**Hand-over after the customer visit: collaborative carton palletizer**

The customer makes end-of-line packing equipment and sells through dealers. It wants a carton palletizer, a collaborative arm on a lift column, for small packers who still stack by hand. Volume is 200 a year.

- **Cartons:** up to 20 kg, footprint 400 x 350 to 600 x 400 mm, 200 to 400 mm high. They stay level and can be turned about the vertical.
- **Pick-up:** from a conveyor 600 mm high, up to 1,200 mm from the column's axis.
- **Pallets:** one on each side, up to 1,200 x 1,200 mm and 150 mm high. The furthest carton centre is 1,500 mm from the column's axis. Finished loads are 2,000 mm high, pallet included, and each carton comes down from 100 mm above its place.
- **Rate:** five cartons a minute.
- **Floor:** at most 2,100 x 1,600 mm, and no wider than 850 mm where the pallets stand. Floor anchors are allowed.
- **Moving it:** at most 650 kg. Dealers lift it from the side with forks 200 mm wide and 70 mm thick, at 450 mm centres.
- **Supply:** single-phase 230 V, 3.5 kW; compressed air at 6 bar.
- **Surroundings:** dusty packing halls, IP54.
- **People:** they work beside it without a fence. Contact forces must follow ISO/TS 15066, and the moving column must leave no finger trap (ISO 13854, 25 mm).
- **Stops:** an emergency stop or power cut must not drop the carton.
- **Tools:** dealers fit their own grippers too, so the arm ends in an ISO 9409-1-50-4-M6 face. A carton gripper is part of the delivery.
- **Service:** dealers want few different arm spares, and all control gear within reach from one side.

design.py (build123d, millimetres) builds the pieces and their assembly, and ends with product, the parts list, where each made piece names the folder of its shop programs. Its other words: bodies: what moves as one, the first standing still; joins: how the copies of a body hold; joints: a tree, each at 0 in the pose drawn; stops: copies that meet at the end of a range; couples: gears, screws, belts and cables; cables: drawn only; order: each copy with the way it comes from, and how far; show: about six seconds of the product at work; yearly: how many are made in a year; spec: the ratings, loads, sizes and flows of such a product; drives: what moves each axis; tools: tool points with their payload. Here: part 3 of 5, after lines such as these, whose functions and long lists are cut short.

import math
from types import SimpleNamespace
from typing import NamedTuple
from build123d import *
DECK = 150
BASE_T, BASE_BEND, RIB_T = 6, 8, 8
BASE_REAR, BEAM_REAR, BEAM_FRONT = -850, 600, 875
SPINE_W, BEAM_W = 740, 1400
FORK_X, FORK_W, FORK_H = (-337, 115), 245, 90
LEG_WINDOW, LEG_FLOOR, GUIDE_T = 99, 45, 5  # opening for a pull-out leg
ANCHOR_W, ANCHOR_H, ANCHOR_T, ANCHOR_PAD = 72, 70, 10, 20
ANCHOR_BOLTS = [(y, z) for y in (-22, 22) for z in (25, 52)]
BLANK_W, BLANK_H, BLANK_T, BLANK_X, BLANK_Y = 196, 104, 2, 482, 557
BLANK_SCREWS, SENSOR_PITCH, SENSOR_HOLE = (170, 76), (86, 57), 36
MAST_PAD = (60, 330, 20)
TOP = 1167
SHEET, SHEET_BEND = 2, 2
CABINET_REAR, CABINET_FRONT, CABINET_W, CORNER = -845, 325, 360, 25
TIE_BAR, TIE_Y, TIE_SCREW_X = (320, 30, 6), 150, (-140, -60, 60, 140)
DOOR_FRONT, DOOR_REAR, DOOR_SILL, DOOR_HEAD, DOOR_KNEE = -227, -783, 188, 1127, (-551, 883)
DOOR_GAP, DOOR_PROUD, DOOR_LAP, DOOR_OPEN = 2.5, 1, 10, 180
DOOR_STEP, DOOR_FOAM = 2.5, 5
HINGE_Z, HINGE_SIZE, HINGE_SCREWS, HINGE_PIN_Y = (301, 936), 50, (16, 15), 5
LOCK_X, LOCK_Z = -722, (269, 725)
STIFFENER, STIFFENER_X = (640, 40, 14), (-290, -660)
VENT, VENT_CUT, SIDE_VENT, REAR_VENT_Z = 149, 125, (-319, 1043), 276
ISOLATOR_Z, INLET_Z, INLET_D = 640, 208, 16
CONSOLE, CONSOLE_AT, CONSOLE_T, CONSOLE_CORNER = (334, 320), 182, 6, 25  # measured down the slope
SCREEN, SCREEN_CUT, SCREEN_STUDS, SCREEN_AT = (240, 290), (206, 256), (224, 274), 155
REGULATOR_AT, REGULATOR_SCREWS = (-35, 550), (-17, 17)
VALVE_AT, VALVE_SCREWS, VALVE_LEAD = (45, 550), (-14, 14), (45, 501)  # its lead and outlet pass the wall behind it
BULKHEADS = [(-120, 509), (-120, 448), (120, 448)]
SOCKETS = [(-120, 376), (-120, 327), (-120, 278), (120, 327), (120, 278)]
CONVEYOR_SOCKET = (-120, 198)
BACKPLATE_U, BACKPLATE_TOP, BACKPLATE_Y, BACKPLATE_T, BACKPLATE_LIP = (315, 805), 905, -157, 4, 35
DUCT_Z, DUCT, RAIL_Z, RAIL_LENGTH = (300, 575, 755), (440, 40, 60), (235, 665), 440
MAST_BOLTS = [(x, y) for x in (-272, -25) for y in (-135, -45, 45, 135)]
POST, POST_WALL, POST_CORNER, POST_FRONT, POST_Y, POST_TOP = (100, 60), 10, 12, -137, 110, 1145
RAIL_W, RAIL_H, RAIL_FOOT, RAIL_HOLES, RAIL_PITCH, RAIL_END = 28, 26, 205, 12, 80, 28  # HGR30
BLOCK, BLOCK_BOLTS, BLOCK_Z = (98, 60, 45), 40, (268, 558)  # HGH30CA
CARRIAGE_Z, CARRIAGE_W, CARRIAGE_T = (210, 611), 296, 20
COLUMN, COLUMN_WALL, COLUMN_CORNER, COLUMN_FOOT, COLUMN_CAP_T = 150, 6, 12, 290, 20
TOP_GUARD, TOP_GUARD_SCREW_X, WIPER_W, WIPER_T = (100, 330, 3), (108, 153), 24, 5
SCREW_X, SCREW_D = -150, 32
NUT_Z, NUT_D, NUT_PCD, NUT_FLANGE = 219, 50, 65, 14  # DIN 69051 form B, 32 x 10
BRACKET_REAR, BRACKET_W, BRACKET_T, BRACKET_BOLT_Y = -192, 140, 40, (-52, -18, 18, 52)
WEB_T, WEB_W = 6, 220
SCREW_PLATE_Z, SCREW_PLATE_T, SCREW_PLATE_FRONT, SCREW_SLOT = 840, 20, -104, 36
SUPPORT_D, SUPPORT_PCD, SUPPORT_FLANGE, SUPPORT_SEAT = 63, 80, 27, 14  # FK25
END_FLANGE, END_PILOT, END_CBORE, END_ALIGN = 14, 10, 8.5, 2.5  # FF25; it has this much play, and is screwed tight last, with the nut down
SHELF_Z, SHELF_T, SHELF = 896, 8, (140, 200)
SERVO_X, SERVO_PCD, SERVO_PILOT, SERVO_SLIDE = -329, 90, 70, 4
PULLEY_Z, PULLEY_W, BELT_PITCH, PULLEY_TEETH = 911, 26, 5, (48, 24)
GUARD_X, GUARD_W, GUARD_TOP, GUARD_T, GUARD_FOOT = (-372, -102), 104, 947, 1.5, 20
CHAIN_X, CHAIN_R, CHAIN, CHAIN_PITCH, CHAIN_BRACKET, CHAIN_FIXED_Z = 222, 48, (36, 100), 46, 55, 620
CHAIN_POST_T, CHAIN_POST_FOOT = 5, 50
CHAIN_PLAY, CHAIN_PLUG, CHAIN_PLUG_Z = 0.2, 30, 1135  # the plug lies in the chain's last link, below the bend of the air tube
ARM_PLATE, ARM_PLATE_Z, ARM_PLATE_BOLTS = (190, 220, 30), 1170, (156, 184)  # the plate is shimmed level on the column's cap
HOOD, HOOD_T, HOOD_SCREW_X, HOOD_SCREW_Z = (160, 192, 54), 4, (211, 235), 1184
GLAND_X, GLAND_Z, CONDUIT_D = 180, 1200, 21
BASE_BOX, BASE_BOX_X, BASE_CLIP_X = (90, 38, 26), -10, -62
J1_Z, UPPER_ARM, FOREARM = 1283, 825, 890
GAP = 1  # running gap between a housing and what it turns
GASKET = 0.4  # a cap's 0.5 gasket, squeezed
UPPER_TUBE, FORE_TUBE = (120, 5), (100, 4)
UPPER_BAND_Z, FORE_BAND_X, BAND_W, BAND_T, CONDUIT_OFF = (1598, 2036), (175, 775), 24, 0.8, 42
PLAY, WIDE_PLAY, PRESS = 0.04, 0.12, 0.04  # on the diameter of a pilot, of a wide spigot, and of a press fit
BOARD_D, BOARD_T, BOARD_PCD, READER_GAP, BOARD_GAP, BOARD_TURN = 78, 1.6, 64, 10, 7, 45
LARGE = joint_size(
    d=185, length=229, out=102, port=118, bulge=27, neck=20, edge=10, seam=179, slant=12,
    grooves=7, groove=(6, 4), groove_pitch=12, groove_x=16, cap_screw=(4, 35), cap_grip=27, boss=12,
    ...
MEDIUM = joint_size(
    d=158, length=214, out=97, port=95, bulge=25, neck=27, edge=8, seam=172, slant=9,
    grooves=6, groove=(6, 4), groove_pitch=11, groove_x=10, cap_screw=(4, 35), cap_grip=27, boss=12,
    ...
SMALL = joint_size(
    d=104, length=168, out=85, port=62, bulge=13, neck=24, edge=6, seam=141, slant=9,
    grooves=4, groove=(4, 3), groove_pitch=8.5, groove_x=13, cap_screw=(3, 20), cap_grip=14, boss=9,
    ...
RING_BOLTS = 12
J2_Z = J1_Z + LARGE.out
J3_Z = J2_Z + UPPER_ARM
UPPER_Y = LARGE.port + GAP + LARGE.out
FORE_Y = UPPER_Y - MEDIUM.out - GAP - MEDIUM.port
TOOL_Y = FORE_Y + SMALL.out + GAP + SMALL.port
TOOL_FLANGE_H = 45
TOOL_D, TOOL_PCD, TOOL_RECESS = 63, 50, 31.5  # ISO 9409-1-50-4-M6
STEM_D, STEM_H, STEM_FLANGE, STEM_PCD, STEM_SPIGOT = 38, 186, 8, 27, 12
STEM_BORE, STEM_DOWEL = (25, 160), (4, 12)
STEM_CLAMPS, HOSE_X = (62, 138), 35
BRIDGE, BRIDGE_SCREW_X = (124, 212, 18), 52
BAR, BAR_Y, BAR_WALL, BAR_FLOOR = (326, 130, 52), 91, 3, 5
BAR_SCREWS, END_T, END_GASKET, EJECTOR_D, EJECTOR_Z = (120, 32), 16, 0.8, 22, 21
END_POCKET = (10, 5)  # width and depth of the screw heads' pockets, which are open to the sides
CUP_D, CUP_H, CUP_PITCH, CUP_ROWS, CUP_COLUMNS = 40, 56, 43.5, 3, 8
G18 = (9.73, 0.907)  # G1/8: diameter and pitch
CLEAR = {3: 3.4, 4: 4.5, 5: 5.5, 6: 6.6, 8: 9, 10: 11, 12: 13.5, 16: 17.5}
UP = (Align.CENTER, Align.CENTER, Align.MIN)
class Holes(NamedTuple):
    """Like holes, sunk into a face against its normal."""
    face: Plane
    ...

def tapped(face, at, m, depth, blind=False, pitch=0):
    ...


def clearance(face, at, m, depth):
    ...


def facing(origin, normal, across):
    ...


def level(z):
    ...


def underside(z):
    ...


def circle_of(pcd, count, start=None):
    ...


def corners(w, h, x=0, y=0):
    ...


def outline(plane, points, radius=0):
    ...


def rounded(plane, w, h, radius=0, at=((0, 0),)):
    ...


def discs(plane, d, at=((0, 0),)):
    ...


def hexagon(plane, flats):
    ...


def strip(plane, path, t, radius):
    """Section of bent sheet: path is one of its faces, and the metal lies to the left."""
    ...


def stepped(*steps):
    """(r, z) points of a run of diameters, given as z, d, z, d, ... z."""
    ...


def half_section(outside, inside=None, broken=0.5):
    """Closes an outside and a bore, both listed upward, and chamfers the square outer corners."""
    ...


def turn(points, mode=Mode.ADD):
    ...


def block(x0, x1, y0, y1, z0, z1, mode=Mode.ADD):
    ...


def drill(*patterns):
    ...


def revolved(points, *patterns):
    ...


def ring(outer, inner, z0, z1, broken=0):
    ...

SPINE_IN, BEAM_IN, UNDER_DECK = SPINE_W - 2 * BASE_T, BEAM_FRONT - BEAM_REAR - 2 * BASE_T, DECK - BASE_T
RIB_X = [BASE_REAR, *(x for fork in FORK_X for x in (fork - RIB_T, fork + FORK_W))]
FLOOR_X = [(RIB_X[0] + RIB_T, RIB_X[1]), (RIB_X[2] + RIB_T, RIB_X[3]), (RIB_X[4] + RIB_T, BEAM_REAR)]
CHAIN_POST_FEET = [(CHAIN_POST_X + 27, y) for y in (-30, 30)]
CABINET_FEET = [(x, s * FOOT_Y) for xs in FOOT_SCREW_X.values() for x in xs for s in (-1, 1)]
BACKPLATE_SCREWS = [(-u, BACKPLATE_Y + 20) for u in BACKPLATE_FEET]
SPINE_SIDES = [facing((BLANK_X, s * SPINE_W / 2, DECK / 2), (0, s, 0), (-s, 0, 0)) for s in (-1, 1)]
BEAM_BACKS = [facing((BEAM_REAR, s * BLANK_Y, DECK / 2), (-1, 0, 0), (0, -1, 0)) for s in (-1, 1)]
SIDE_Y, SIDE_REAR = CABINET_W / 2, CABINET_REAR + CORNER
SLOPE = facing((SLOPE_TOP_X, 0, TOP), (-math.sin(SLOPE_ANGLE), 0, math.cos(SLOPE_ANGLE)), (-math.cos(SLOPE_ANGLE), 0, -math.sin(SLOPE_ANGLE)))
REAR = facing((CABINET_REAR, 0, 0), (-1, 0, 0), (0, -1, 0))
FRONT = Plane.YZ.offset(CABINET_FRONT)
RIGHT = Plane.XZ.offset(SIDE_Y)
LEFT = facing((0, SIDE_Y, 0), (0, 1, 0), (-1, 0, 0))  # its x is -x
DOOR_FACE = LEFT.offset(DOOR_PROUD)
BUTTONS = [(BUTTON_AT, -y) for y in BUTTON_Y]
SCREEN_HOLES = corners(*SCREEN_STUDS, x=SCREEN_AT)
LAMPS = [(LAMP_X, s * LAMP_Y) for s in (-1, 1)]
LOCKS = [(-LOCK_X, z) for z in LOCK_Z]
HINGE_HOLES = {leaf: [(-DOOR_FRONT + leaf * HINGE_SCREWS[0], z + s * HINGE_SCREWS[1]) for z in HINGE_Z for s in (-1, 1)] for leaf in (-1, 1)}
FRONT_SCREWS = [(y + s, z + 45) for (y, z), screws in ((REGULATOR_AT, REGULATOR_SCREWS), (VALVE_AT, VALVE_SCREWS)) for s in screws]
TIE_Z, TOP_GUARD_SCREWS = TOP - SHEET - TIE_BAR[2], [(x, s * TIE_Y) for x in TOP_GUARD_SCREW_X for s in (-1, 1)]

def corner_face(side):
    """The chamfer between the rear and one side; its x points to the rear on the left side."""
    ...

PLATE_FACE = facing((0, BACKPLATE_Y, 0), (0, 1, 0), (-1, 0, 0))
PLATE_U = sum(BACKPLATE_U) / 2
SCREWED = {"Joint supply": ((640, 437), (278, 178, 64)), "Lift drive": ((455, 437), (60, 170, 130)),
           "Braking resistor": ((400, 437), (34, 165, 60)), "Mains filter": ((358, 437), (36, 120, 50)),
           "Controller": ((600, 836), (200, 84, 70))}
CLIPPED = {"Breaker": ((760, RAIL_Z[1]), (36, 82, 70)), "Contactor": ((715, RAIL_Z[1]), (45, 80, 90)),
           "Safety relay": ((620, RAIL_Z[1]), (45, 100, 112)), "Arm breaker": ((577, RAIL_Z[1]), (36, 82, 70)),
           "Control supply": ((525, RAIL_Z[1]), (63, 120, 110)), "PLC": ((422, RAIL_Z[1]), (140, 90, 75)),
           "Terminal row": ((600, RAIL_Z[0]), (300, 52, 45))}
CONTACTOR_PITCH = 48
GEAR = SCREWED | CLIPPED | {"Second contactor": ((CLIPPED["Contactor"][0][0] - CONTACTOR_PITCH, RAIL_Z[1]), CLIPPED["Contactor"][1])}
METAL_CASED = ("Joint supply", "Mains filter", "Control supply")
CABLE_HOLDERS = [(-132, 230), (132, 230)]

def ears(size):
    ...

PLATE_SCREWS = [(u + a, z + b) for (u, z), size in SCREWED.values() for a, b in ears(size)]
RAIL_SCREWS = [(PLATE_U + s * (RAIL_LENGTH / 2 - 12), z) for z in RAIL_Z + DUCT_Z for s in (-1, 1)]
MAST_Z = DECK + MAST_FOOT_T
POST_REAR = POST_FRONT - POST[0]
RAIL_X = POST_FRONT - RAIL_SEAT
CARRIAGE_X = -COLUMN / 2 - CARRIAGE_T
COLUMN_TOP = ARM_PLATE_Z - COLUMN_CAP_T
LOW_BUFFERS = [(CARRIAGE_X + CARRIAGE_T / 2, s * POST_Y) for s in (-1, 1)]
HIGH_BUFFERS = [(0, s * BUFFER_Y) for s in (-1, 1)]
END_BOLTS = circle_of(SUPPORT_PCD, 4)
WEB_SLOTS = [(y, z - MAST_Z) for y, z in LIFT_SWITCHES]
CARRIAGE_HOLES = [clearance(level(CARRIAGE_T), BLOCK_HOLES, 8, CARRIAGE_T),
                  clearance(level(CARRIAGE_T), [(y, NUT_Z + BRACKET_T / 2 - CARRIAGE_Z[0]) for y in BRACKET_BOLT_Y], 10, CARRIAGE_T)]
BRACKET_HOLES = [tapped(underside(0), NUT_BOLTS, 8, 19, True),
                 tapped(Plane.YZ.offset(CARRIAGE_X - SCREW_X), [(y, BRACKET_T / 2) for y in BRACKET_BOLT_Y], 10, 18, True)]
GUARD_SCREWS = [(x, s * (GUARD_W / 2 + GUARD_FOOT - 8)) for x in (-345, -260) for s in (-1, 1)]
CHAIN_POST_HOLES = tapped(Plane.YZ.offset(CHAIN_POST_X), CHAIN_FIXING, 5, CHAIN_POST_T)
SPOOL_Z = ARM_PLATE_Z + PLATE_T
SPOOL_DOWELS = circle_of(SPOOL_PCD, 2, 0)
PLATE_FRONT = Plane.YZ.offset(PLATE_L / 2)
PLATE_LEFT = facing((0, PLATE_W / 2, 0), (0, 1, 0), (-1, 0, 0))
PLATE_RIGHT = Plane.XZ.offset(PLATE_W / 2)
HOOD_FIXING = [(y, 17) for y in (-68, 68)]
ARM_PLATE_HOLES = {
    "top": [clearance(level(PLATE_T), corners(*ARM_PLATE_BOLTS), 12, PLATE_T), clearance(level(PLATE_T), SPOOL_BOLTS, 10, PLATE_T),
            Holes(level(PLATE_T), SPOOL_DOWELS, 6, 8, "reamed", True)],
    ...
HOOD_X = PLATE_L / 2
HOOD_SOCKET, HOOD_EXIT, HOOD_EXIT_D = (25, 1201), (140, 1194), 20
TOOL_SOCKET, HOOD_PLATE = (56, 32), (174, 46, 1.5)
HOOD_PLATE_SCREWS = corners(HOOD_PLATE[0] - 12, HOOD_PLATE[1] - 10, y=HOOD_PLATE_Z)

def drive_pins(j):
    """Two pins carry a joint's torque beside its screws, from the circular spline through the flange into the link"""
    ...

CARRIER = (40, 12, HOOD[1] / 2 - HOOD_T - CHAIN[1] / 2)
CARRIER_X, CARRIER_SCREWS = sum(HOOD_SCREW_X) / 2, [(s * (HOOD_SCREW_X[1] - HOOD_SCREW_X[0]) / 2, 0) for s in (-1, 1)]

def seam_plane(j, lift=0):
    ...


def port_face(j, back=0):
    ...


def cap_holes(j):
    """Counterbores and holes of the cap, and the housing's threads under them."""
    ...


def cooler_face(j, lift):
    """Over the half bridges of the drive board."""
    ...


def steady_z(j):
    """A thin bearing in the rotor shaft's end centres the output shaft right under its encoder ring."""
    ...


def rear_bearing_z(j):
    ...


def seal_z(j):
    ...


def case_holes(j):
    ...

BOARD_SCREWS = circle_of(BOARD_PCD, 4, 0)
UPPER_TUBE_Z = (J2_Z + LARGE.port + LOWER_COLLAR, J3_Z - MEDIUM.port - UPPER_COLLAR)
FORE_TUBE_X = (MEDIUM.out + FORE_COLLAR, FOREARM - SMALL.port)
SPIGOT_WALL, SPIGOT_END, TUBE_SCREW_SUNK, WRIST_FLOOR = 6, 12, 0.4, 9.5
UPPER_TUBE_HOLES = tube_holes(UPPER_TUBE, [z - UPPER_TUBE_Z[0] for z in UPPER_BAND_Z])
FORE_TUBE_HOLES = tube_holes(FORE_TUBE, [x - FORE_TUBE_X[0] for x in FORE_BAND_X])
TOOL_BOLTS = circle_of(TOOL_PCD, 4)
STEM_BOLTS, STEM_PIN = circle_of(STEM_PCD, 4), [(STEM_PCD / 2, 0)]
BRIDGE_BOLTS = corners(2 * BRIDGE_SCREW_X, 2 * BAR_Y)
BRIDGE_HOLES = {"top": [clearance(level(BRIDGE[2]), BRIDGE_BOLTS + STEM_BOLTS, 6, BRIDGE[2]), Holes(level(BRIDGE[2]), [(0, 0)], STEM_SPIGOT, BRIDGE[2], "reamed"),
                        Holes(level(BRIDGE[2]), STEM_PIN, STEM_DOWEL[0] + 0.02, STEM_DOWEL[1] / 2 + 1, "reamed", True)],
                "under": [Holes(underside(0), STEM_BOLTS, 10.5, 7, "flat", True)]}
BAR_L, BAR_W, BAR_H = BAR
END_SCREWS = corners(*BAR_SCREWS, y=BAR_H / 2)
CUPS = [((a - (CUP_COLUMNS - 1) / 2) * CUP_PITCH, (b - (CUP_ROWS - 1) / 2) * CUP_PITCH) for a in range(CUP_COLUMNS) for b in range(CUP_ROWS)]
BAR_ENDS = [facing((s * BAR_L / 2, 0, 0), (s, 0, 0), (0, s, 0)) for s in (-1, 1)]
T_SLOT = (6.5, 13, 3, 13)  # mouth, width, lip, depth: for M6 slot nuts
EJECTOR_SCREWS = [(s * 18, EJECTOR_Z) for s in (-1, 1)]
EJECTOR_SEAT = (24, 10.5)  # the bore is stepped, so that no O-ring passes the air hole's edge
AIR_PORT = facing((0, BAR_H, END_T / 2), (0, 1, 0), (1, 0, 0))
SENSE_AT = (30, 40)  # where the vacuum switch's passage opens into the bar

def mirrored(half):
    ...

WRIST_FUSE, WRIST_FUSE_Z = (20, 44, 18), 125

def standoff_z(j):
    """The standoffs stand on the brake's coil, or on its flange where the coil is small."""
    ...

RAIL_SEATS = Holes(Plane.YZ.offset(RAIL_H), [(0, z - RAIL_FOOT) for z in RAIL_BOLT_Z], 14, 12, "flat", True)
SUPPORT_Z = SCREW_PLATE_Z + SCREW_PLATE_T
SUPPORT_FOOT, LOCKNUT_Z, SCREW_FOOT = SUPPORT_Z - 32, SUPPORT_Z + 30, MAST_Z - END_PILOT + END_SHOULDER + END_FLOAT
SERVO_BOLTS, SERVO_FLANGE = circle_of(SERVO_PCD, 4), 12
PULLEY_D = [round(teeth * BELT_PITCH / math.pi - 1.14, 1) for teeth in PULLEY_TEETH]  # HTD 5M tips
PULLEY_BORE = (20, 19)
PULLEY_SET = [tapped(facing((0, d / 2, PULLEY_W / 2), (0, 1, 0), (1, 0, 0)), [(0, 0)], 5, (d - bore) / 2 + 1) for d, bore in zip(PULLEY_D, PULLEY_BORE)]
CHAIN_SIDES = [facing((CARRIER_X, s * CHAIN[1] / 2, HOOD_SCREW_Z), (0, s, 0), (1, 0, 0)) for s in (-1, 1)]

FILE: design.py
def vent(fan):
    """Louvred filter, with four snap arms behind the wall."""
    w, deep = VENT_CUT / 2 - 0.2, 22
    with BuildPart() as piece:
        extrude(rounded(Plane.XY, VENT, VENT, 3), 7)
        block(-w + 4, w - 4, -w, w, -deep - 38 * fan, 0)
        block(-w + 7, w - 7, -w + 3, w - 3, -deep + 2, 2, Mode.SUBTRACT)
        extrude(rounded(level(7), VENT - 8, 3.6, at=[(0, 68 - 8.2 * k) for k in range(16)]), -5.5, mode=Mode.SUBTRACT)
        extrude(discs(level(-deep + 2), 112), -40, mode=Mode.SUBTRACT)
        if fan:
            extrude(discs(level(-deep - 38), 48), 34)
            for angle in range(0, 180, 45):
                extrude(rounded(level(-deep - 38).rotated((0, 0, angle)), 114, 7), 4)
        for s in (-1, 1):
            arm = [(w - 1.4, 0.5), (w, 0.5), (w, -SHEET), (w + 0.8, -SHEET), (w - 0.4, -14), (w - 1.4, -14)]
            for y in (-35, 35):
                extrude(outline(Plane.XZ.offset(y), [(s * x, z) for x, z in arm]), 6, both=True)
    return piece.part


def touch_panel():
    with BuildPart() as panel:
        extrude(rounded(Plane.XY, *SCREEN, 8), 2.5)
        extrude(rounded(Plane.XY, SCREEN_CUT[0] - 2, SCREEN_CUT[1] - 2), -42)
        extrude(discs(Plane.XY, 4, corners(*SCREEN_STUDS)), -14)
    return panel.part


HINGE_LEAF_T = 3


def hinge_leaf(side):
    """side: -1 on the cabinet, 1 on the door. The pin lies along y, HINGE_PIN_Y off the wall."""
    z0, half = DOOR_PROUD * (side > 0), HINGE_SIZE / 2
    knuckles = [(-half, -8.2), (8.2, half)] if side < 0 else [(-8.1, 8.1)]
    pin = lambda y: facing((0, y, HINGE_PIN_Y), (0, 1, 0), (1, 0, 0))
    with BuildPart() as leaf:
        block(side * 4.4, side * half, -half, half, z0, z0 + HINGE_LEAF_T)
        for y0, y1 in knuckles:
            extrude(discs(pin(y0), 7.6), y1 - y0)
            block(side * 1, side * 5, y0, y1, z0 + 1, z0 + HINGE_LEAF_T)
        extrude(discs(pin(-half), 4 if side < 0 else 4.08), HINGE_SIZE, mode=Mode.ADD if side < 0 else Mode.SUBTRACT)
        drill(Holes(level(z0 + HINGE_LEAF_T), [(side * HINGE_SCREWS[0], s * HINGE_SCREWS[1]) for s in (-1, 1)], CLEAR[4], HINGE_LEAF_T, "sunk", sink=8.96))
    return leaf.part


def lock_housing():
    return revolved(half_section([*stepped(-18, 22, 0, 28, 2), (12, 5)], stepped(-18, 12.08, -6, 17.08, 5), 0))


def lock_spindle():
    with BuildPart() as spindle:
        turn(half_section(stepped(-18.1, 12, -6, 17, 2), broken=0))
        block(-4, 4, -4, 4, 2, 5)
        block(-4, 4, -4, 4, -21, -18)
        drill(tapped(underside(-21), [(0, 0)], 5, 10))
    return spindle.part


def lock_cam():
    frame_z = -DOOR_PROUD - DOOR_STEP - 2 * SHEET
    with BuildPart() as cam:
        extrude(strip(Plane.XZ, [(-10, -21.1), (20, -21.1), (38, frame_z - 3), (LOCK_X - DOOR_REAR - 2, frame_z - 3)], 3, 2), 16, both=True)
        block(-4.05, 4.05, -4.05, 4.05, -25, -15, Mode.SUBTRACT)
        for s in (-1, 1):  # ramps of 1 in 7 draw the door onto its seal, with under 2 N m at the key
            extrude(outline(Plane.YZ.offset(42), [(2 * s, frame_z), (16 * s, frame_z), (16 * s, frame_z - 2)]), 20, mode=Mode.SUBTRACT)
    return cam.part


# ================================================================ bought: air supply
def upright(z=45):
    """A plane on an air unit whose normal points up."""
    return facing((0, 0, z), (0, 1, 0), (1, 0, 0))


def air_bracket(screws):
    block(screws[0] - 8, screws[1] + 8, 20, 53, 0, 6)
    block(screws[0] - 8, screws[1] + 8, 20, 26, 0, 24)
    drill(air_threads(screws))


def air_threads(screws):
    return tapped(underside(0), [(s, -45) for s in screws], 4, 6)


G38 = (16.66, 1.337)
REGULATOR_PORTS = {"knob": tapped(upright().offset(27), [(0, 0)], 30, 9, pitch=1.5), "gauge": tapped(level(71.5), [(0, 0)], G18[0], 8, pitch=G18[1]),
                   "bowl": tapped(facing((0, -41, 45), (0, -1, 0), (1, 0, 0)), [(0, 0)], 36, 10, pitch=1.5),
                   "inlet": tapped(facing((-28, 0, 45), (-1, 0, 0), (0, 1, 0)), [(0, 0)], G38[0], 11, pitch=G38[1])}
REGULATOR_OUTLET = tapped(facing((28, 0, 45), (1, 0, 0), (0, 1, 0)), [(0, 0)], G38[0], 11, pitch=G38[1])
VALVE_PORTS = [tapped(face, [(0, 0)], G38[0], 11, pitch=G38[1]) for face in (facing((-23, 0, 45), (-1, 0, 0), (0, 1, 0)), underside(22))]
NIPPLE_L = VALVE_AT[0] - 23 - REGULATOR_AT[0] - 28
COLLAR_PORT, COLLAR_L = tapped(level(26), [(0, 0)], G38[0], 11, pitch=G38[1]), 26
INLET_MOUTH = facing((-98, -18, 69), (0, -0.6, 0.8), (1, 0, 0))
HOSE_D, HOSE_IN, AIR_BORE = 10, 16, 7


def regulator():
    with BuildPart() as unit:
        extrude(rounded(upright().offset(-27), 56, 53, 4), 54)
        extrude(discs(upright().offset(-27), 44), -14)
        air_bracket(REGULATOR_SCREWS)
        drill(*REGULATOR_PORTS.values(), REGULATOR_OUTLET, Holes(REGULATOR_PORTS["inlet"].face, [(0, 0)], AIR_BORE, 56))
    return unit.part


def spigot(port):
    extrude(discs(Plane.XY, port.d), 1 - port.depth)


def regulator_knob():
    with BuildPart() as knob:
        Cylinder(18.5, 57, align=UP)
        fillet(knob.edges().sort_by(Axis.Z)[-1], 3)
        spigot(REGULATOR_PORTS["knob"])
    return knob.part


def regulator_bowl():
    with BuildPart() as bowl:
        Cylinder(20, 80, align=UP)
        fillet(bowl.edges().sort_by(Axis.Z)[-1], 10)
        with Locations(level(38)), PolarLocations(20, 4):  # sight slots in the bowl's guard
            Box(3, 7, 52, mode=Mode.SUBTRACT)
        extrude(discs(level(80), 16), 18)
        spigot(REGULATOR_PORTS["bowl"])
    return bowl.part


def regulator_gauge():
    with BuildPart() as gauge:
        extrude(rounded(Plane.XY, 44, 44, 4), 4)
        spigot(REGULATOR_PORTS["gauge"])
    return gauge.part


def inlet_collar():
    with BuildPart() as collar:
        Cylinder(15, COLLAR_L, align=UP)
        spigot(REGULATOR_PORTS["inlet"])
        drill(COLLAR_PORT, Holes(COLLAR_PORT.face, [(0, 0)], AIR_BORE, COLLAR_L + 11))
    return collar.part


def inlet_elbow():
    face = REGULATOR_PORTS["inlet"].face.offset(COLLAR_L)
    with BuildPart() as elbow:
        extrude(discs(face, 19), 56)
        fillet(elbow.edges().sort_by(Axis.X)[0], 6)
        extrude(discs(face, G38[0]), -10)
        extrude(discs(INLET_MOUTH, 18), -30)
        extrude(discs(INLET_MOUTH, HOSE_D - 0.1), -HOSE_IN, mode=Mode.SUBTRACT)
        drill(Holes(INLET_MOUTH, [(0, 0)], AIR_BORE, 30), Holes(face.reverse().offset(10), [(0, 0)], AIR_BORE, 57))
    return elbow.part


COUPLER_MOUTH = facing((-8, -92, 87), (0.75, -0.65, 0), (0, 0, 1))


def inlet_hose():
    ends = [face.offset(depth).origin for face, depths in ((INLET_MOUTH, (-HOSE_IN, 1)), (COUPLER_MOUTH, (-1, HOSE_IN))) for depth in depths]
    with BuildPart() as hose:
        with BuildLine() as path:
            Line(*ends[:2])
            Spline(*ends[1:3], tangents=(INLET_MOUTH.z_dir, COUPLER_MOUTH.z_dir))
            Line(*ends[2:])
        with BuildSketch(INLET_MOUTH.offset(-HOSE_IN)):
            Circle(HOSE_D / 2)
            Circle(HOSE_D / 2 - 1.5, mode=Mode.SUBTRACT)
        sweep(path=path.wire())
    return hose.part


def air_valve():
    with BuildPart() as valve:
        extrude(rounded(upright().offset(-30), 46, 46, 3), 57)
        extrude(rounded(upright().offset(-30), 30, 34, 3), -38)
        extrude(discs(upright().offset(-68), 18), -26)
        air_bracket(VALVE_SCREWS)
        drill(*VALVE_PORTS, *(Holes(h.face, h.at, AIR_BORE, 26) for h in VALVE_PORTS))
    return valve.part


def air_nipple():
    with BuildPart() as nipple:
        extrude(hexagon(Plane.XY, 19), NIPPLE_L)
        extrude(discs(level(-10), G38[0]), NIPPLE_L + 20)
        extrude(discs(level(-10), AIR_BORE), NIPPLE_L + 20, mode=Mode.SUBTRACT)
    return nipple.part


def valve_fitting():
    return revolved(half_section(stepped(-10, G38[0], 0, 19, HOSE_IN), stepped(-10, AIR_BORE, 0, HOSE_D, HOSE_IN)))


def coupler():
    return revolved(half_section(stepped(0, 16, 14, 24, 26, 21, 34, 27, 58), stepped(0, HOSE_D - 0.1, HOSE_IN, 7, 58)))


# ================================================================ bought: switchgear
def terminal_places(size):
    ways = max(int(size[0] // 12), 1)
    return [(k - (ways - 1) / 2) * 11 for k in range(ways)]


def terminal_strip(name):
    w, h, deep = size = GEAR[name][1]
    with BuildPart() as piece:
        block(-w / 2, w / 2, h / 2 - 14, h / 2, deep * 0.7 - 14, deep * 0.7)
        extrude(discs(level(deep * 0.7), 5, [(x, h / 2 - 7) for x in terminal_places(size)]), -4, mode=Mode.SUBTRACT)
    return piece.part


def gear_body(name, z0):
    """A metal case has its terminal strips as parts of their own."""
    w, h, deep = GEAR[name][1]
    block(-w / 2, w / 2, -h / 2, h / 2, z0, deep * 0.7 - 14)
    block(-w / 2, w / 2, -h / 2 + 14, h / 2 - 14, z0, deep)
    if name not in METAL_CASED:
        add([terminal_strip(name).rotate(Axis.Z, angle) for angle in (0, 180)])


def earth_lug():
    with BuildPart() as lug:
        extrude(discs(Plane.XY, 12), 1)
        block(0, 20, -3, 3, 0, 1)
        block(12, 20, -3, 3, 0, 6)
        extrude(discs(Plane.YZ.offset(20), 3.5, [(0, 3)]), -6, mode=Mode.SUBTRACT)
        Cylinder(3.2, 1, align=UP, mode=Mode.SUBTRACT)
    return lug.part


CORD_D, CORD_IN_CLAMP = 10, (15, 0, 7)


def cord_clamp():
    x, _, z = CORD_IN_CLAMP
    with BuildPart() as clamp:
        block(-6, x, -6, 6, 0, 1.7)
        extrude(discs(Plane.XZ, 2 * z, [(x, z)]), 6, both=True)
        extrude(discs(Plane.XZ, CORD_D - 0.3, [(x, z)]), 6, both=True, mode=Mode.SUBTRACT)
        Cylinder(3.2, 1.7, align=UP, mode=Mode.SUBTRACT)
    return clamp.part


def cable_holder():
    with BuildPart() as holder:
        block(-8, 8, -48, 48, 0, 2)
        block(-5, 5, -42, 42, 0, 24)
        block(-5, 5, -40, 40, 2, 22, Mode.SUBTRACT)
    return holder.part


def screwed_gear(name):
    w, h, _ = size = GEAR[name][1]
    with BuildPart() as unit:
        gear_body(name, 0)
        block(-w / 2, w / 2, -h / 2 - 14, h / 2 + 14, 0, 2)
        drill(clearance(level(2), ears(size), 4, 2))
    return unit.part


def clipped_gear(name):
    """Its two sprung hooks catch behind the rail's flanges."""
    w = GEAR[name][1][0]
    with BuildPart() as unit:
        gear_body(name, 7.5)
        for s in (-1, 1):
            hook = [(17.55, 8), (17.55, 6.5), (16.9, 6.5), (17.8, 3), (18.8, 3), (18.8, 8)]
            extrude(outline(Plane.YZ, [(s * y, z) for y, z in hook]), w / 2 - 2, both=True)
    return unit.part


def rail_holes():
    return [(s * (RAIL_LENGTH / 2 - 12), 0) for s in (-1, 1)]


def din_rail():
    """EN 60715, 35 x 7.5."""
    with BuildPart() as piece:
        extrude(outline(Plane.YZ, mirrored([(13.5, 0), (13.5, 6.5), (17.5, 6.5), (17.5, 7.5), (12.5, 7.5), (12.5, 1)])), RAIL_LENGTH / 2, both=True)
        drill(clearance(level(1), rail_holes(), 4, 1))
    return piece.part


DUCT_SLOT, DUCT_PITCH = 13, 20


def duct():
    length, w, h = DUCT
    slots = [((k - 10) * DUCT_PITCH, 0) for k in range(21)]
    with BuildPart() as piece:
        block(-length / 2, length / 2, -w / 2, w / 2, 0, h)
        block(-length / 2, length / 2, 1.5 - w / 2, w / 2 - 1.5, 1.5, h, Mode.SUBTRACT)
        extrude(rounded(level(8), DUCT_SLOT, w, at=slots), h, mode=Mode.SUBTRACT)
        drill(clearance(level(1.5), rail_holes(), 4, 1.5))
    return piece.part


# ================================================================ bought: conduit holders and gripper parts
BASE_BOX_SCREWS = [(s * 36, -9) for s in (-1, 1)]


def base_box():
    w, h, deep = BASE_BOX
    with BuildPart() as box:
        extrude(rounded(Plane.XY, w, h, 4, [(0, 4)]), deep)
        extrude(rounded(Plane.XY, w - 30, 20, 3, [(0, -3.5)]), deep - 3, mode=Mode.SUBTRACT)
        with BuildSketch(level(deep - 2)):  # the lid's seam
            with Locations((0, 4)):
                Rectangle(w + 2, h + 2)
                RectangleRounded(w - 1.2, h - 1.2, 3.4, mode=Mode.SUBTRACT)
        extrude(amount=0.6, mode=Mode.SUBTRACT)
        extrude(discs(facing((-w / 2, 3, 13), (-1, 0, 0), (0, 1, 0)), 22), 24)
        drill(clearance(level(deep), BASE_BOX_SCREWS, 4, deep), Holes(level(deep), BASE_BOX_SCREWS, 7.6, 4, "flat", True))
    return box.part


BASE_CLIP = (-21, 29, 18)  # the conduit's middle, from the clip's screw


def base_clip():
    x, y, z = BASE_CLIP
    axis = facing((x - 7, y, z), (1, 0, 0), (0, 1, 0))
    with BuildPart() as clip:
        block(x - 7, 9, -9, 9, 0, 2)
        block(x - 7, x + 7, 0, y, 0, 2)
        extrude(discs(axis, 2 * z - 1), 14)
        extrude(discs(axis, CONDUIT_D + 0.4), 14, mode=Mode.SUBTRACT)
        drill(clearance(level(2), [(0, 0)], 6, 2))
    return clip.part


def band_thread(d):
    return tapped(Plane.YZ.offset(d / 2 + 14), [(0, 0)], 6, 9)


def band(d):
    return ring(d + 2 * BAND_T, d, -BAND_W / 2, BAND_W / 2)


def band_lock(d):
    """The band's T-bolt lock, on +x; the conduit's holder is screwed into it."""
    with BuildPart() as piece:
        block(d / 2 - 4, d / 2 + 14, -20, 20, -BAND_W / 2, BAND_W / 2)
        extrude(discs(Plane.XZ, 9, [(d / 2 + 8, 0)]), 32, both=True)
        Cylinder(d / 2 + BAND_T, BAND_W, mode=Mode.SUBTRACT)
        drill(band_thread(d))
    return piece.part


def band_clip():
    with BuildPart() as clip:
        block(14 - CONDUIT_OFF, 0, -10, 10, -6, 6)
        extrude(rounded(level(-6), 38, 38, 8), 12)
        extrude(discs(Plane.YZ.offset(14 - CONDUIT_OFF), 6), -7)
        Cylinder(CONDUIT_D / 2 + 0.6, 12, mode=Mode.SUBTRACT)
    return clip.part


def stem_clamp():
    with BuildPart() as clamp:
        with BuildSketch(level(-14)):
            Circle(STEM_D / 2 + 5)
            with Locations((HOSE_X, 0)):
                Circle(CONDUIT_D / 2 + 5)
            Rectangle(HOSE_X, 22, align=(Align.MIN, Align.CENTER))
            Circle(STEM_D / 2, mode=Mode.SUBTRACT)
            with Locations((HOSE_X, 0)):
                Circle(CONDUIT_D / 2 + 0.3, mode=Mode.SUBTRACT)
        extrude(amount=28)
    return clamp.part


def stem_tie():
    with BuildPart() as tie:
        for grow, mode in ((0.8, Mode.ADD), (0, Mode.SUBTRACT)):
            with BuildSketch(level(-2.5)):
                Circle(STEM_D / 2 + 5 + grow)
                with Locations((HOSE_X, 0)):
                    Circle(CONDUIT_D / 2 + 5 + grow)
                Rectangle(HOSE_X, 22 + 2 * grow, align=(Align.MIN, Align.CENTER))
            extrude(amount=5, mode=mode)
    return tie.part


def y_fitting():
    return revolved(half_section(stepped(-14, CONDUIT_D + 0.6, 14, 26, 36, 18, 56), stepped(-14, 17, 10, 12, 56)))


def air_fitting():
    with BuildPart() as fitting:
        extrude(hexagon(Plane.XY, 13), 6)
        turn(half_section(stepped(-7, G18[0], 0, 12.6, 18), broken=0))
        turn([(0, -7), *stepped(-7, 5, 4, 8.1, 18), (0, 18)], Mode.SUBTRACT)
    return fitting.part


def vacuum_switch():
    """One for each bar"""
    with BuildPart() as switch:
        extrude(hexagon(Plane.XY, 8), 3)
        turn(half_section(stepped(-4.5, 5, 0, 7.6, 14), broken=0))
        turn([(0, -4.5), *stepped(-4.5, 2, 2), (0, 2)], Mode.SUBTRACT)
    return switch.part


RING_CORD, RING_GLAND = 1.5, 1.25
EJECTOR_RINGS = {"Inner ejector ring": (EJECTOR_SEAT[0], 3), "Outer ejector ring": (EJECTOR_D, 14)}  # bore and level, on each side of the air port


def ejector_ring(name):
    with BuildPart() as piece:
        Torus((EJECTOR_RINGS[name][0] - RING_GLAND) / 2, RING_CORD / 2)
    return piece.part


def ejector():
    """Its nose, with the silencer, passes through the end plate; the rest lies in the bar"""
    with BuildPart() as unit:
        turn(half_section(stepped(-150, EJECTOR_SEAT[0] - PLAY, EJECTOR_SEAT[1] - 0.5, EJECTOR_D - PLAY, END_T + 2), stepped(-150, 14, END_T + 2)))
        for d, z in EJECTOR_RINGS.values():
            turn([(d / 2 - RING_GLAND, z - 1), (d, z - 1), (d, z + 1), (d / 2 - RING_GLAND, z + 1)], Mode.SUBTRACT)
        extrude(rounded(Plane.XY, 46, 27, 6), -4)
        extrude(discs(Plane.XY, 14), -4, mode=Mode.SUBTRACT)
        drill(clearance(Plane.XY, [(x, 0) for x, y in EJECTOR_SCREWS], 4, 4), Holes(facing((0, EJECTOR_SEAT[0] / 2, END_T / 2), (0, 1, 0), (1, 0, 0)), [(0, 0)], 3, 6))
    return unit.part


def suction_cup():
    r = CUP_D / 2
    folds = [(r, -CUP_H), (r, 1.2 - CUP_H), (12, -47), (r - 1, -42), (r - 1, -40.5), (12, -35), (r - 1, -30), (r - 1, -28.5), (10, -21), (10, -9), (7, -7), (7, 0)]
    hollow = [(r - 2, -CUP_H), (10, -47), (r - 4, -41.2), (10, -35), (r - 4, -29.2), (7, -22), (2.5, -22), (2.5, BAR_FLOOR)]
    return revolved([*folds, *stepped(0, G18[0], BAR_FLOOR), *hollow[::-1]])


# ================================================================ where each copy stands
HERE = Location()


def at(origin, normal=(0, 0, 1), across=(1, 0, 0)):
    return facing(origin, normal, across).location


def on(face, points, lift=0, flip=False):
    return [face.location * Pos(x, y, lift) * Rot(180 * flip, 0, 0) for x, y in points]


def within(frames, places):
    return [frame * place for frame in frames for place in places]


def across_x(x, y, z):
    """Stands a plate across the machine: its x along y, its y upward, its thickness toward +x."""
    return at((x, y, z), (1, 0, 0), (0, 1, 0))


ANCHORS = [at((x, s * (w - ANCHOR_W) / 2, 0), (way, 0, 0), (0, way, 0))
           for x, w, way in ((BASE_REAR, SPINE_W, -1), (BEAM_FRONT, BEAM_W, 1)) for s in (-1, 1)]
BLANKS = [face.location for face in SPINE_SIDES + BEAM_BACKS]
HINGES = on(LEFT, [(-DOOR_FRONT, z) for z in HINGE_Z])
LOCK_AT, LANDING = on(DOOR_FACE, LOCKS), LEFT.offset(-SHEET - DOOR_STEP).location
POSTS = [Pos(POST_FRONT - POST[0] / 2, s * POST_Y, MAST_Z) for s in (-1, 1)]
RAILS = [Pos(RAIL_X, s * POST_Y, RAIL_FOOT) for s in (-1, 1)]
WEB_AT, CARRIAGE_AT = across_x(POST_REAR - WEB_T, 0, MAST_Z), across_x(CARRIAGE_X, 0, CARRIAGE_Z[0])
NUT_AT, SUPPORT_AT, SERVO_AT = Pos(SCREW_X, 0, NUT_Z), Pos(SCREW_X, 0, SUPPORT_Z), Pos(SERVO_X, 0, SHELF_Z)
TOP_GUARDS, END_AT = [Pos(0, 0, TIE_Z - TOP_GUARD[2]) * Rot(0, 0, a) for a in (0, 180)], Pos(SCREW_X, 0, MAST_Z)
PULLEYS = [Pos(SCREW_X, 0, PULLEY_Z), Pos(SERVO_X, 0, PULLEY_Z)]
PLATE_AT, SPOOL_AT = Pos(0, 0, ARM_PLATE_Z), Pos(0, 0, SPOOL_Z)
HOOD_RIGHT, HOOD_FRONT = Plane.XZ.offset(HOOD[1] / 2), Plane.YZ.offset(HOOD_X + HOOD[0])
BASE_BOX_AT, BASE_CLIP_AT = PLATE_AT * on(PLATE_LEFT, [(-BASE_BOX_X, 21)])[0], PLATE_AT * on(PLATE_RIGHT, [(BASE_CLIP_X, 15)])[0]
REGULATOR, VALVE = on(FRONT, [REGULATOR_AT]), on(FRONT, [VALVE_AT])
# The earth stud of each sheet; its lug points along the stud's x
WALL_Y, DOWN = SIDE_Y - SHEET, (0, 0, -1)
EARTHED = {"Backplate-1": at((-400, BACKPLATE_Y, 192), (0, 1, 0), (-1, 0, 0)), "Spine-1": at((-440, -60, DECK), (0, 0, 1), (-1, 0, 0)),
           "Door-1": at((-350, WALL_Y + DOOR_PROUD, 420), (0, -1, 0), DOWN), "Left side-1": at((-160, WALL_Y, 300), (0, -1, 0), DOWN),
           "Side panel-2": at((-75, WALL_Y, 300), (0, -1, 0), DOWN), "Front cover-1": at((150, WALL_Y, 300), (0, -1, 0), DOWN),
           "Side panel-1": at((-75, -WALL_Y, 320), (0, 1, 0), DOWN)}
CORD_STUD = at((CABINET_REAR + SHEET, 96, 365), (1, 0, 0), (0, 1, 0))

J1 = at((0, 0, J1_Z), (0, 0, 1), (0, 1, 0))
J2 = at((0, LARGE.port + GAP, J2_Z), (0, 1, 0), (0, 0, 1))
J3 = at((0, UPPER_Y - MEDIUM.out, J3_Z), (0, 1, 0), (0, 0, -1))
ELBOW = at((MEDIUM.out, FORE_Y, J3_Z), (-1, 0, 0), (0, 1, 0))
J4 = at((FOREARM, FORE_Y + SMALL.out, J3_Z), (0, -1, 0), (-1, 0, 0))
J5 = at((FOREARM, TOOL_Y, J3_Z - SMALL.out), (0, 0, 1), (0, -1, 0))
TOOL_Z = J3_Z - SMALL.out - GAP - TOOL_FLANGE_H
TOOL_AT, STEM_AT = Pos(FOREARM, TOOL_Y, TOOL_Z), Pos(FOREARM, TOOL_Y, TOOL_Z - STEM_H)
BRIDGE_AT = STEM_AT * Pos(0, 0, -BRIDGE[2])
BAR_Z = TOOL_Z - STEM_H - BRIDGE[2] - BAR_H
BARS = [Pos(FOREARM, TOOL_Y + s * BAR_Y, BAR_Z) for s in (-1, 1)]
REAR_ENDS, FRONT_ENDS = (within(BARS, [face.offset(END_GASKET).location]) for face in BAR_ENDS)
STEM_CLAMP_AT = [TOOL_AT * Pos(0, 0, -z) for z in STEM_CLAMPS]


def port(frame, j):
    return frame * port_face(j).location


# Each joint: its size, its housing's frame, the face that its output is screwed to, and the bodies of those two.
JOINTS = {
    "J1": SimpleNamespace(size="Large", j=LARGE, at=J1, face=Pos(0, 0, J1_Z - GAP), housing="shoulder", output="column", k=0),
    "J2": SimpleNamespace(size="Large", j=LARGE, at=J2, face=port(J1, LARGE), housing="upper arm", output="shoulder", k=1),
    "J3": SimpleNamespace(size="Medium", j=MEDIUM, at=J3, face=port(ELBOW, MEDIUM), housing="upper arm", output="forearm", k=0),
    "J4": SimpleNamespace(size="Small", j=SMALL, at=J4, face=port(J5, SMALL), housing="forearm", output="wrist", k=0),
    "J5": SimpleNamespace(size="Small", j=SMALL, at=J5, face=TOOL_AT * Pos(0, 0, TOOL_FLANGE_H), housing="wrist", output="tool", k=1)}
SIZES = {"Large": LARGE, "Medium": MEDIUM, "Small": SMALL}
COLLARS = {"Shoulder collar": port(J2, LARGE), "Upper collar": port(J3, MEDIUM), "Elbow collar": ELBOW * Rot(180, 0, 0), "Wrist spigot": port(J4, SMALL)}
UPPER_TUBE_AT, FORE_TUBE_AT = Pos(0, UPPER_Y, UPPER_TUBE_Z[0]), across_x(FORE_TUBE_X[0], FORE_Y, J3_Z)
UPPER_BANDS = [at((0, UPPER_Y, z), (0, 0, 1), (-1, 0, 0)) for z in UPPER_BAND_Z]
FORE_BANDS = [at((x, FORE_Y, J3_Z), (1, 0, 0), (0, 0, 1)) for x in FORE_BAND_X]


def shell_places(j):
    seats = [place for h in cap_holes(j)["seat"] for place in h.places(-h.depth)]
    return {"housing": [HERE], "cap": [HERE], "cap gasket": [seam_plane(j, (GASKET - 0.5) / 2).location], "cap screw": seats,
            "housing screw": on(level(j.head_z), circle_of(j.outer_pcd, RING_BOLTS))}


def board_place(j):
    return Pos(0, 0, j.board_z) * Rot(0, 0, BOARD_TURN)


def output_places(j):
    """From the face that the output is screwed to, whose pins clock these parts."""
    return {"output flange": [Pos(0, 0, GAP)], "circular spline": [Pos(0, 0, GAP)], "drive pin": on(level(-j.dowel[1] / 2), drive_pins(j))}


def drive_places(j):
    bearings = [Pos(0, 0, j.shoulder_z - j.bearing_w), Pos(0, 0, rear_bearing_z(j))]
    coaxial = ["output shaft", "output seal", "felt ring", "shaft bush", "flexspline", "wave generator", "roller inner ring", "roller outer ring", "motor case",
               "stator", "rotor", "rotor shaft", "bearing plate", "brake", "brake disc", "motor encoder ring", "output encoder ring"]
    return {**{name: [HERE] for name in coaxial}, "output screw": on(level(j.inner_seat), circle_of(j.inner_pcd, RING_BOLTS)),
            "lead bush": case_holes(j)["lead"][0].places(),
            "shaft seal": [Pos(0, 0, seal_z(j))], "bearing inner ring": bearings, "bearing outer ring": bearings, "bearing shim": [Pos(0, 0, rear_bearing_z(j) + j.bearing_w)],
            "steady inner ring": [Pos(0, 0, steady_z(j))], "steady outer ring": [Pos(0, 0, steady_z(j))],
            "stack pin": [Pos(j.outer_pcd / 2, 0, j.hat_z - j.dowel[1] / 2)], "board bush": [board_place(j)],
            "brake screw": on(level(j.brake_z + 4), circle_of(j.case_pcd, 4)), "reader standoff": on(level(standoff_z(j)), BOARD_SCREWS),
            "encoder reader": [Pos(0, 0, j.reader_z)], "board standoff": on(level(j.reader_z + BOARD_T), BOARD_SCREWS),
            "board screw": on(level(j.board_z + BOARD_T), BOARD_SCREWS)}


def pin_place(j):
    return Pos(j.inner_pcd / 2, 0, -j.dowel[1] / 2)


AT = {
    "Spine": [HERE], "Crossbeam": [HERE], "Rib": [across_x(x, 0, 0) for x in RIB_X],
    "Rear floor": [Pos(FLOOR_X[0][0], 0, 0)], "Middle floor": [Pos(FLOOR_X[1][0], 0, 0)], "Front floor": [Pos(FLOOR_X[2][0], 0, 0)],
    "Fork roof": [Pos(x, 0, FORK_H) for x in FORK_X], "Beam floor": [Pos(BEAM_REAR + BASE_T, 0, 0)],
    "Beam end": [at((BEAM_REAR + BASE_T, y, 0), (0, -1, 0)) for y in (BASE_T - BEAM_W / 2, BEAM_W / 2)],
    "Leg guide": [Pos(BEAM_FRONT - BASE_T, 0, LEG_FLOOR)],
    "Mast pad": [Pos(x, 0, UNDER_DECK - MAST_PAD[2]) for x, y in MAST_BOLTS[::4]],
    "Anchor pad": ANCHORS, "Anchor bracket": within(ANCHORS, [at((0, 0, ANCHOR_PAD), (0, 1, 0), (0, 0, 1))]),
    "Anchor screw": within(ANCHORS, on(level(ANCHOR_PAD + ANCHOR_T), ANCHOR_BOLTS)),
    "Blanking plate": BLANKS, "Blanking screw": within(BLANKS, on(level(BLANK_T), corners(*BLANK_SCREWS))),

    "Right side": [HERE], "Left side": [HERE], "Roof": [HERE], "Console": [SLOPE.location],
    "Door spacer": [LANDING], "Door frame": [LANDING * Pos(0, 0, -SHEET)], "Door seal": [LANDING], "Door": [DOOR_FACE.offset(-SHEET).location],
    "Stiffener": on(DOOR_FACE, [(-x, 560) for x in STIFFENER_X], -SHEET, True) + [on(wall, [(0, 660)], -SHEET, True)[0] for wall in (RIGHT, LEFT)],
    "Side panel": [HERE, Rot(0, 0, 180)], "Front cover": [HERE], "Front foot": [Pos(0, 0, DECK)], "Front top": [Pos(0, 0, TOP - SHEET)],
    "Tie bar": [Pos(0, s * TIE_Y, TIE_Z) for s in (-1, 1)], "Top guard": TOP_GUARDS, "Sleeve wiper": [Pos(0, 0, TIE_Z)],
    "Chain wiper": [Pos(CHAIN_X, 0, TIE_Z)], "Wiper bar": [Pos(TIE_BAR[0] / 2, 0, TIE_Z)], "Chain plug": [Pos(CHAIN_X, 0, CHAIN_PLUG_Z)],

    "Top guard screw": within(TOP_GUARDS, on(Plane.XY, TOP_GUARD_SCREWS, 0, True)),
    "Tie screw": on(level(TOP), [(x, s * TIE_Y) for x in TIE_SCREW_X for s in (-1, 1)]), "Foot screw": on(level(DECK + SHEET), CABINET_FEET),
    "Cabinet hinge leaf": HINGES, "Door hinge leaf": HINGES,
    "Hinge screw": on(LEFT, HINGE_HOLES[-1], HINGE_LEAF_T), "Door hinge screw": on(DOOR_FACE, HINGE_HOLES[1], HINGE_LEAF_T),
    "Hinge nut": on(LEFT, HINGE_HOLES[-1], -2 * SHEET - DOOR_STEP, True) + on(DOOR_FACE, HINGE_HOLES[1], -SHEET, True),
    "Lock housing": LOCK_AT, "Lock spindle": LOCK_AT, "Lock cam": LOCK_AT, "Lock nut": on(DOOR_FACE, LOCKS, -SHEET, True), "Lock screw": on(DOOR_FACE, LOCKS, -21.1, True),
    "Filter fan": on(RIGHT, [SIDE_VENT]), "Filter vent": on(REAR, [(0, REAR_VENT_Z)]),
    "Grommet": [on(corner_face(s), [(0, INLET_Z)])[0] for s in (-1, 1)] + on(FRONT, [VALVE_AT, VALVE_LEAD]),
    "Hood grommet": [at((HOOD_EXIT[0], HOOD[1] / 2, HOOD_EXIT[1]), (0, 1, 0))], "Cable holder": on(RIGHT, CABLE_HOLDERS, -SHEET, True),
    "Weld stud": [*EARTHED.values(), CORD_STUD], "Earth washer": within(EARTHED.values(), [Pos(0, 0, 1)]), "Earth lug": within(EARTHED.values(), [Pos(0, 0, 1.7)]),
    "Cord clamp": [CORD_STUD * Pos(0, 0, 1)], "Stud nut": within([*EARTHED.values(), CORD_STUD], [Pos(0, 0, 2.7)]),
    **{f"{name} terminals": within(on(PLATE_FACE, [GEAR[name][0]]), [HERE, Rot(0, 0, 180)]) for name in METAL_CASED},
    "Isolator plate": on(REAR, [(0, ISOLATOR_Z)]), "Isolator knob": on(REAR, [(0, ISOLATOR_Z)]), "Isolator switch": on(REAR, [(0, ISOLATOR_Z)], -SHEET),
    "Touch panel": on(SLOPE, [(SCREEN_AT, 0)], CONSOLE_T), "Touch panel nut": on(SLOPE, SCREEN_HOLES, -SHEET, True),
    "Stop button": on(SLOPE, BUTTONS[:1], CONSOLE_T), "Push button": on(SLOPE, BUTTONS[1:4], CONSOLE_T), "Key switch": on(SLOPE, BUTTONS[4:], CONSOLE_T),
    "Lamp base": on(level(TOP), LAMPS), "Lamp dome": on(level(TOP), LAMPS, 22),
    "Button nut": on(SLOPE, BUTTONS, -SHEET, True), "Lamp nut": on(level(TOP), LAMPS, -SHEET, True),
    "Regulator": REGULATOR, "Inlet elbow": REGULATOR, "Inlet hose": REGULATOR, "Air coupler": within(REGULATOR, [COUPLER_MOUTH.location]),
    **{name: within(REGULATOR, port.places()) for name, port in zip(("Regulator knob", "Regulator gauge", "Regulator bowl", "Inlet collar"), REGULATOR_PORTS.values())},
    "Air nipple": within(REGULATOR, REGULATOR_OUTLET.places()), "Valve fitting": within(VALVE, VALVE_PORTS[1].places()),
    "Air valve": VALVE, "Air unit screw": on(FRONT, FRONT_SCREWS, -SHEET, True),
    "Bulkhead": on(FRONT, BULKHEADS), "Bulkhead nut": on(FRONT, BULKHEADS, -SHEET, True),
    "Sensor socket": on(FRONT, SOCKETS), "Sensor socket nut": on(FRONT, SOCKETS, -SHEET, True),
    "Conveyor socket": on(FRONT, [CONVEYOR_SOCKET]), "Tool socket": on(HOOD_FRONT, [HOOD_SOCKET]),
    "Socket nut": on(FRONT, [CONVEYOR_SOCKET], -SHEET, True) + on(HOOD_FRONT, [HOOD_SOCKET], -HOOD_T, True),
    "Backplate": [HERE], "Backplate screw": on(level(DECK + BACKPLATE_T), BACKPLATE_SCREWS),
    "Mounting rail": on(PLATE_FACE, [(PLATE_U, z) for z in RAIL_Z]), "Wire duct": on(PLATE_FACE, [(PLATE_U, z) for z in DUCT_Z]),
    "Rail screw": on(PLATE_FACE, RAIL_SCREWS[:4], 1) + on(PLATE_FACE, RAIL_SCREWS[4:], 1.5), "Switchgear screw": on(PLATE_FACE, PLATE_SCREWS, 2),
    **{name: on(PLATE_FACE, [middle]) for name, (middle, size) in (SCREWED | CLIPPED).items()},

    "Mast foot": [Pos(0, 0, DECK)], "Mast bolt": on(level(MAST_Z), MAST_BOLTS), "Post": POSTS, "Mast web": [WEB_AT],
    "Mast cap": [Pos(POST_FRONT - POST[0] / 2, 0, POST_TOP)], "Screw plate": [Pos(SCREW_X, 0, SCREW_PLATE_Z)], "Motor shelf": [SERVO_AT],
    "Belt guard": [HERE], "Guard screw": on(level(SHELF_Z + SHELF_T + GUARD_T), GUARD_SCREWS), "Guide rail": RAILS, "Guide rail screw": within(RAILS, RAIL_SEATS.places(-RAIL_SEATS.depth)),
    "Guide block": [Pos(RAIL_X, s * POST_Y, z) for s in (-1, 1) for z in BLOCK_Z],
    "Carriage": [CARRIAGE_AT], "Block washer": within([CARRIAGE_AT], CARRIAGE_HOLES[0].places()),
    "Block screw": within([CARRIAGE_AT], CARRIAGE_HOLES[0].places(2.5)), "Bracket screw": within([CARRIAGE_AT], CARRIAGE_HOLES[1].places()),
    "Column": [Pos(0, 0, COLUMN_FOOT)], "Column cap": [Pos(0, 0, COLUMN_TOP)], "Column sleeve": [Pos(0, 0, CARRIAGE_Z[1]) * Rot(0, 0, a) for a in (0, 180)],
    "End support": [END_AT], "End support washer": within([END_AT], on(level(END_FLANGE - END_CBORE), END_BOLTS)),
    "End support screw": within([END_AT], on(level(END_FLANGE - END_CBORE + 1.6), END_BOLTS)),
    "Nut bracket": [NUT_AT], "Ball nut": [NUT_AT], "Ball nut screw": within([NUT_AT], BRACKET_HOLES[0].places(NUT_FLANGE)), "Ball screw": [Pos(SCREW_X, 0, 0)],
    "End bearing inner ring": [Pos(SCREW_X, 0, SCREW_FOOT)], "End bearing outer ring": [Pos(SCREW_X, 0, SCREW_FOOT)],
    "Support housing": [SUPPORT_AT], "Support rings": [SUPPORT_AT], "Support screw": within([SUPPORT_AT], on(level(SUPPORT_SEAT), circle_of(SUPPORT_PCD, 4))),
    "Support locknut": [Pos(SCREW_X, 0, LOCKNUT_Z)], "Servo case": [SERVO_AT], "Servo shaft": [SERVO_AT], "Servo washer": within([SERVO_AT], on(level(SHELF_T), SERVO_BOLTS)),
    "Servo screw": within([SERVO_AT], on(level(SHELF_T + 1.6), SERVO_BOLTS)), "Servo nut": within([SERVO_AT], on(Plane.XY, SERVO_BOLTS, -SERVO_FLANGE, True)),
    "Screw pulley": PULLEYS[:1], "Servo pulley": PULLEYS[1:], "Belt": PULLEYS[:1],
    "Pulley set screw": [frame * on(h.face, h.at, (bore - 0.02 - d) / 2 + 6)[0] for frame, h, d, bore in zip(PULLEYS, PULLEY_SET, PULLEY_D, PULLEY_BORE)],
    "Low buffer": on(level(MAST_Z), LOW_BUFFERS), "High buffer": on(underside(SCREW_PLATE_Z), [(SCREW_X + x, y) for x, y in HIGH_BUFFERS]),
    "Lift switch": within([WEB_AT], on(level(WEB_T), WEB_SLOTS, BRACKET_REAR - 2 - POST_REAR)),
    "Lift switch nut": within([WEB_AT], on(Plane.XY, WEB_SLOTS, 0, True) + on(level(WEB_T), WEB_SLOTS)),
    "Chain post": [HERE], "Chain post screw": on(level(DECK + CHAIN_POST_T), CHAIN_POST_FEET), "Chain fixed run": [HERE], "Chain moving run": [HERE],
    "Chain screw": CHAIN_POST_HOLES.places(4), "Chain carrier": [side.location for side in CHAIN_SIDES],
    "Carrier screw": [place for lift, flip in ((-8, True), (CARRIER[2] + HOOD_T, False)) for side in CHAIN_SIDES for place in on(side, CARRIER_SCREWS, lift, flip)],

    "Arm plate": [PLATE_AT], "Arm plate screw": on(level(SPOOL_Z), corners(*ARM_PLATE_BOLTS)), "Base spool": [SPOOL_AT],
    "Spool screw": within([PLATE_AT], ARM_PLATE_HOLES["under"][0].places(-11)), "Spool dowel": on(level(SPOOL_Z - 8), SPOOL_DOWELS),
    "Chain hood": [HERE], "Hood screw": within([PLATE_AT], on(PLATE_FRONT, HOOD_FIXING, HOOD_T)),
    "Hood plate": [HOOD_FRONT.location], "Hood plate screw": on(HOOD_FRONT, HOOD_PLATE_SCREWS, HOOD_PLATE[2]),
    "Conduit elbow": on(HOOD_RIGHT, [(GLAND_X, GLAND_Z)]), "Conduit elbow nut": on(HOOD_RIGHT, [(GLAND_X, GLAND_Z)], -HOOD_T, True),
    "Base box": [BASE_BOX_AT], "Base box screw": within([BASE_BOX_AT], on(level(BASE_BOX[2] - 4), BASE_BOX_SCREWS)),
    "Base clip": [BASE_CLIP_AT], "Base clip screw": [BASE_CLIP_AT * Pos(0, 0, 2)],
    "Drive board": [joint.at * board_place(joint.j) for joint in JOINTS.values()],
    "Gap pad": [joint.at * cooler_face(joint.j, 0).location for joint in JOINTS.values()],
    "Wrist fuse": [ELBOW * at((-MEDIUM.bulge / 2, MEDIUM.d / 2 - MEDIUM.wall, WRIST_FUSE_Z), (0, -1, 0))],
    **{name: [frame] for name, frame in COLLARS.items()}, "Upper arm tube": [UPPER_TUBE_AT], "Forearm tube": [FORE_TUBE_AT],
    "Shoulder collar screw": within([COLLARS["Shoulder collar"]], on(level(5), circle_of(LARGE.outer_pcd, RING_BOLTS))),
    "Upper collar screw": within([COLLARS["Upper collar"]], on(level(10), circle_of(MEDIUM.outer_pcd, RING_BOLTS))),
    "Elbow collar screw": within([ELBOW], shell_places(MEDIUM)["housing screw"]),
    "Wrist spigot screw": within([COLLARS["Wrist spigot"]], on(level(WRIST_FLOOR), circle_of(SMALL.inner_pcd, RING_BOLTS))),
    "Tube screw": [frame * h.places(-TUBE_SCREW_SUNK)[0] for frame, holes in ((UPPER_TUBE_AT, UPPER_TUBE_HOLES), (FORE_TUBE_AT, FORE_TUBE_HOLES)) for h in holes],
    "Upper arm band": UPPER_BANDS, "Forearm band": FORE_BANDS, "Upper band lock": UPPER_BANDS, "Forearm band lock": FORE_BANDS,
    "Band clip": within(UPPER_BANDS, [Pos(UPPER_TUBE[0] / 2 + CONDUIT_OFF, 0, 0)]) + within(FORE_BANDS, [Pos(FORE_TUBE[0] / 2 + CONDUIT_OFF, 0, 0)]),

    "Tool flange": [TOOL_AT], "Tool dowel": [TOOL_AT * Pos(-TOOL_PCD / 2, 0, -8)], "Stem": [STEM_AT],
    "Stem screw": within([TOOL_AT], on(underside(-STEM_FLANGE), TOOL_BOLTS)), "Bridge plate": [BRIDGE_AT],
    "Bridge screw": within([BRIDGE_AT], BRIDGE_HOLES["under"][0].places(-7)), "Bar screw": within([STEM_AT], on(Plane.XY, BRIDGE_BOLTS)),
    "Slot nut": within([BRIDGE_AT], on(level(-T_SLOT[2]), BRIDGE_BOLTS)), "Vacuum bar": BARS, "Suction cup": within(BARS, on(Plane.XY, CUPS)),
    "End plate": REAR_ENDS, "Ejector plate": FRONT_ENDS, "Bar gasket": within(REAR_ENDS + FRONT_ENDS, [Pos(0, 0, -0.9)]),
    "End plate screw": within(REAR_ENDS + FRONT_ENDS, on(level(END_T - END_POCKET[1]), END_SCREWS)),
    "Ejector": within(FRONT_ENDS, [Pos(0, EJECTOR_Z, 0)]), "Ejector screw": within(FRONT_ENDS, on(Plane.XY, EJECTOR_SCREWS, -4, True)),
    **{name: within(FRONT_ENDS, [Pos(0, EJECTOR_Z, z)]) for name, (d, z) in EJECTOR_RINGS.items()},
    "Stem dowel": within([STEM_AT], on(level(-STEM_DOWEL[1] / 2), STEM_PIN)), "Vacuum switch": within(FRONT_ENDS, on(AIR_PORT, [(SENSE_AT[0], 0)])),
    "Air fitting": within(FRONT_ENDS, [AIR_PORT.location]), "Stem clamp": STEM_CLAMP_AT, "Stem tie": STEM_CLAMP_AT, "Y fitting": [STEM_CLAMP_AT[1] * Pos(HOSE_X, 0, 0)]}
AT["Contactor"].append(AT["Contactor"][0] * Pos(-CONTACTOR_PITCH, 0, 0))
for joint in JOINTS.values():
    for part, places in (shell_places(joint.j) | drive_places(joint.j)).items():
        AT.setdefault(f"{joint.size} {part}", []).extend(within([joint.at], places))
    for part, places in output_places(joint.j).items():
        AT.setdefault(f"{joint.size} {part}", []).extend(within([joint.face], places))
for part in ("housing", "cap", "cap gasket", "cap screw"):
    AT[f"Medium {part}"] += within([ELBOW], shell_places(MEDIUM)[part])
for size, collar in (("Large", "Shoulder collar"), ("Medium", "Upper collar"), ("Small", "Wrist spigot")):
    AT[f"{size} dowel"] = [COLLARS[collar] * pin_place(SIZES[size])]


def fit(name, piece):
    return [place * piece for place in AT[name]]
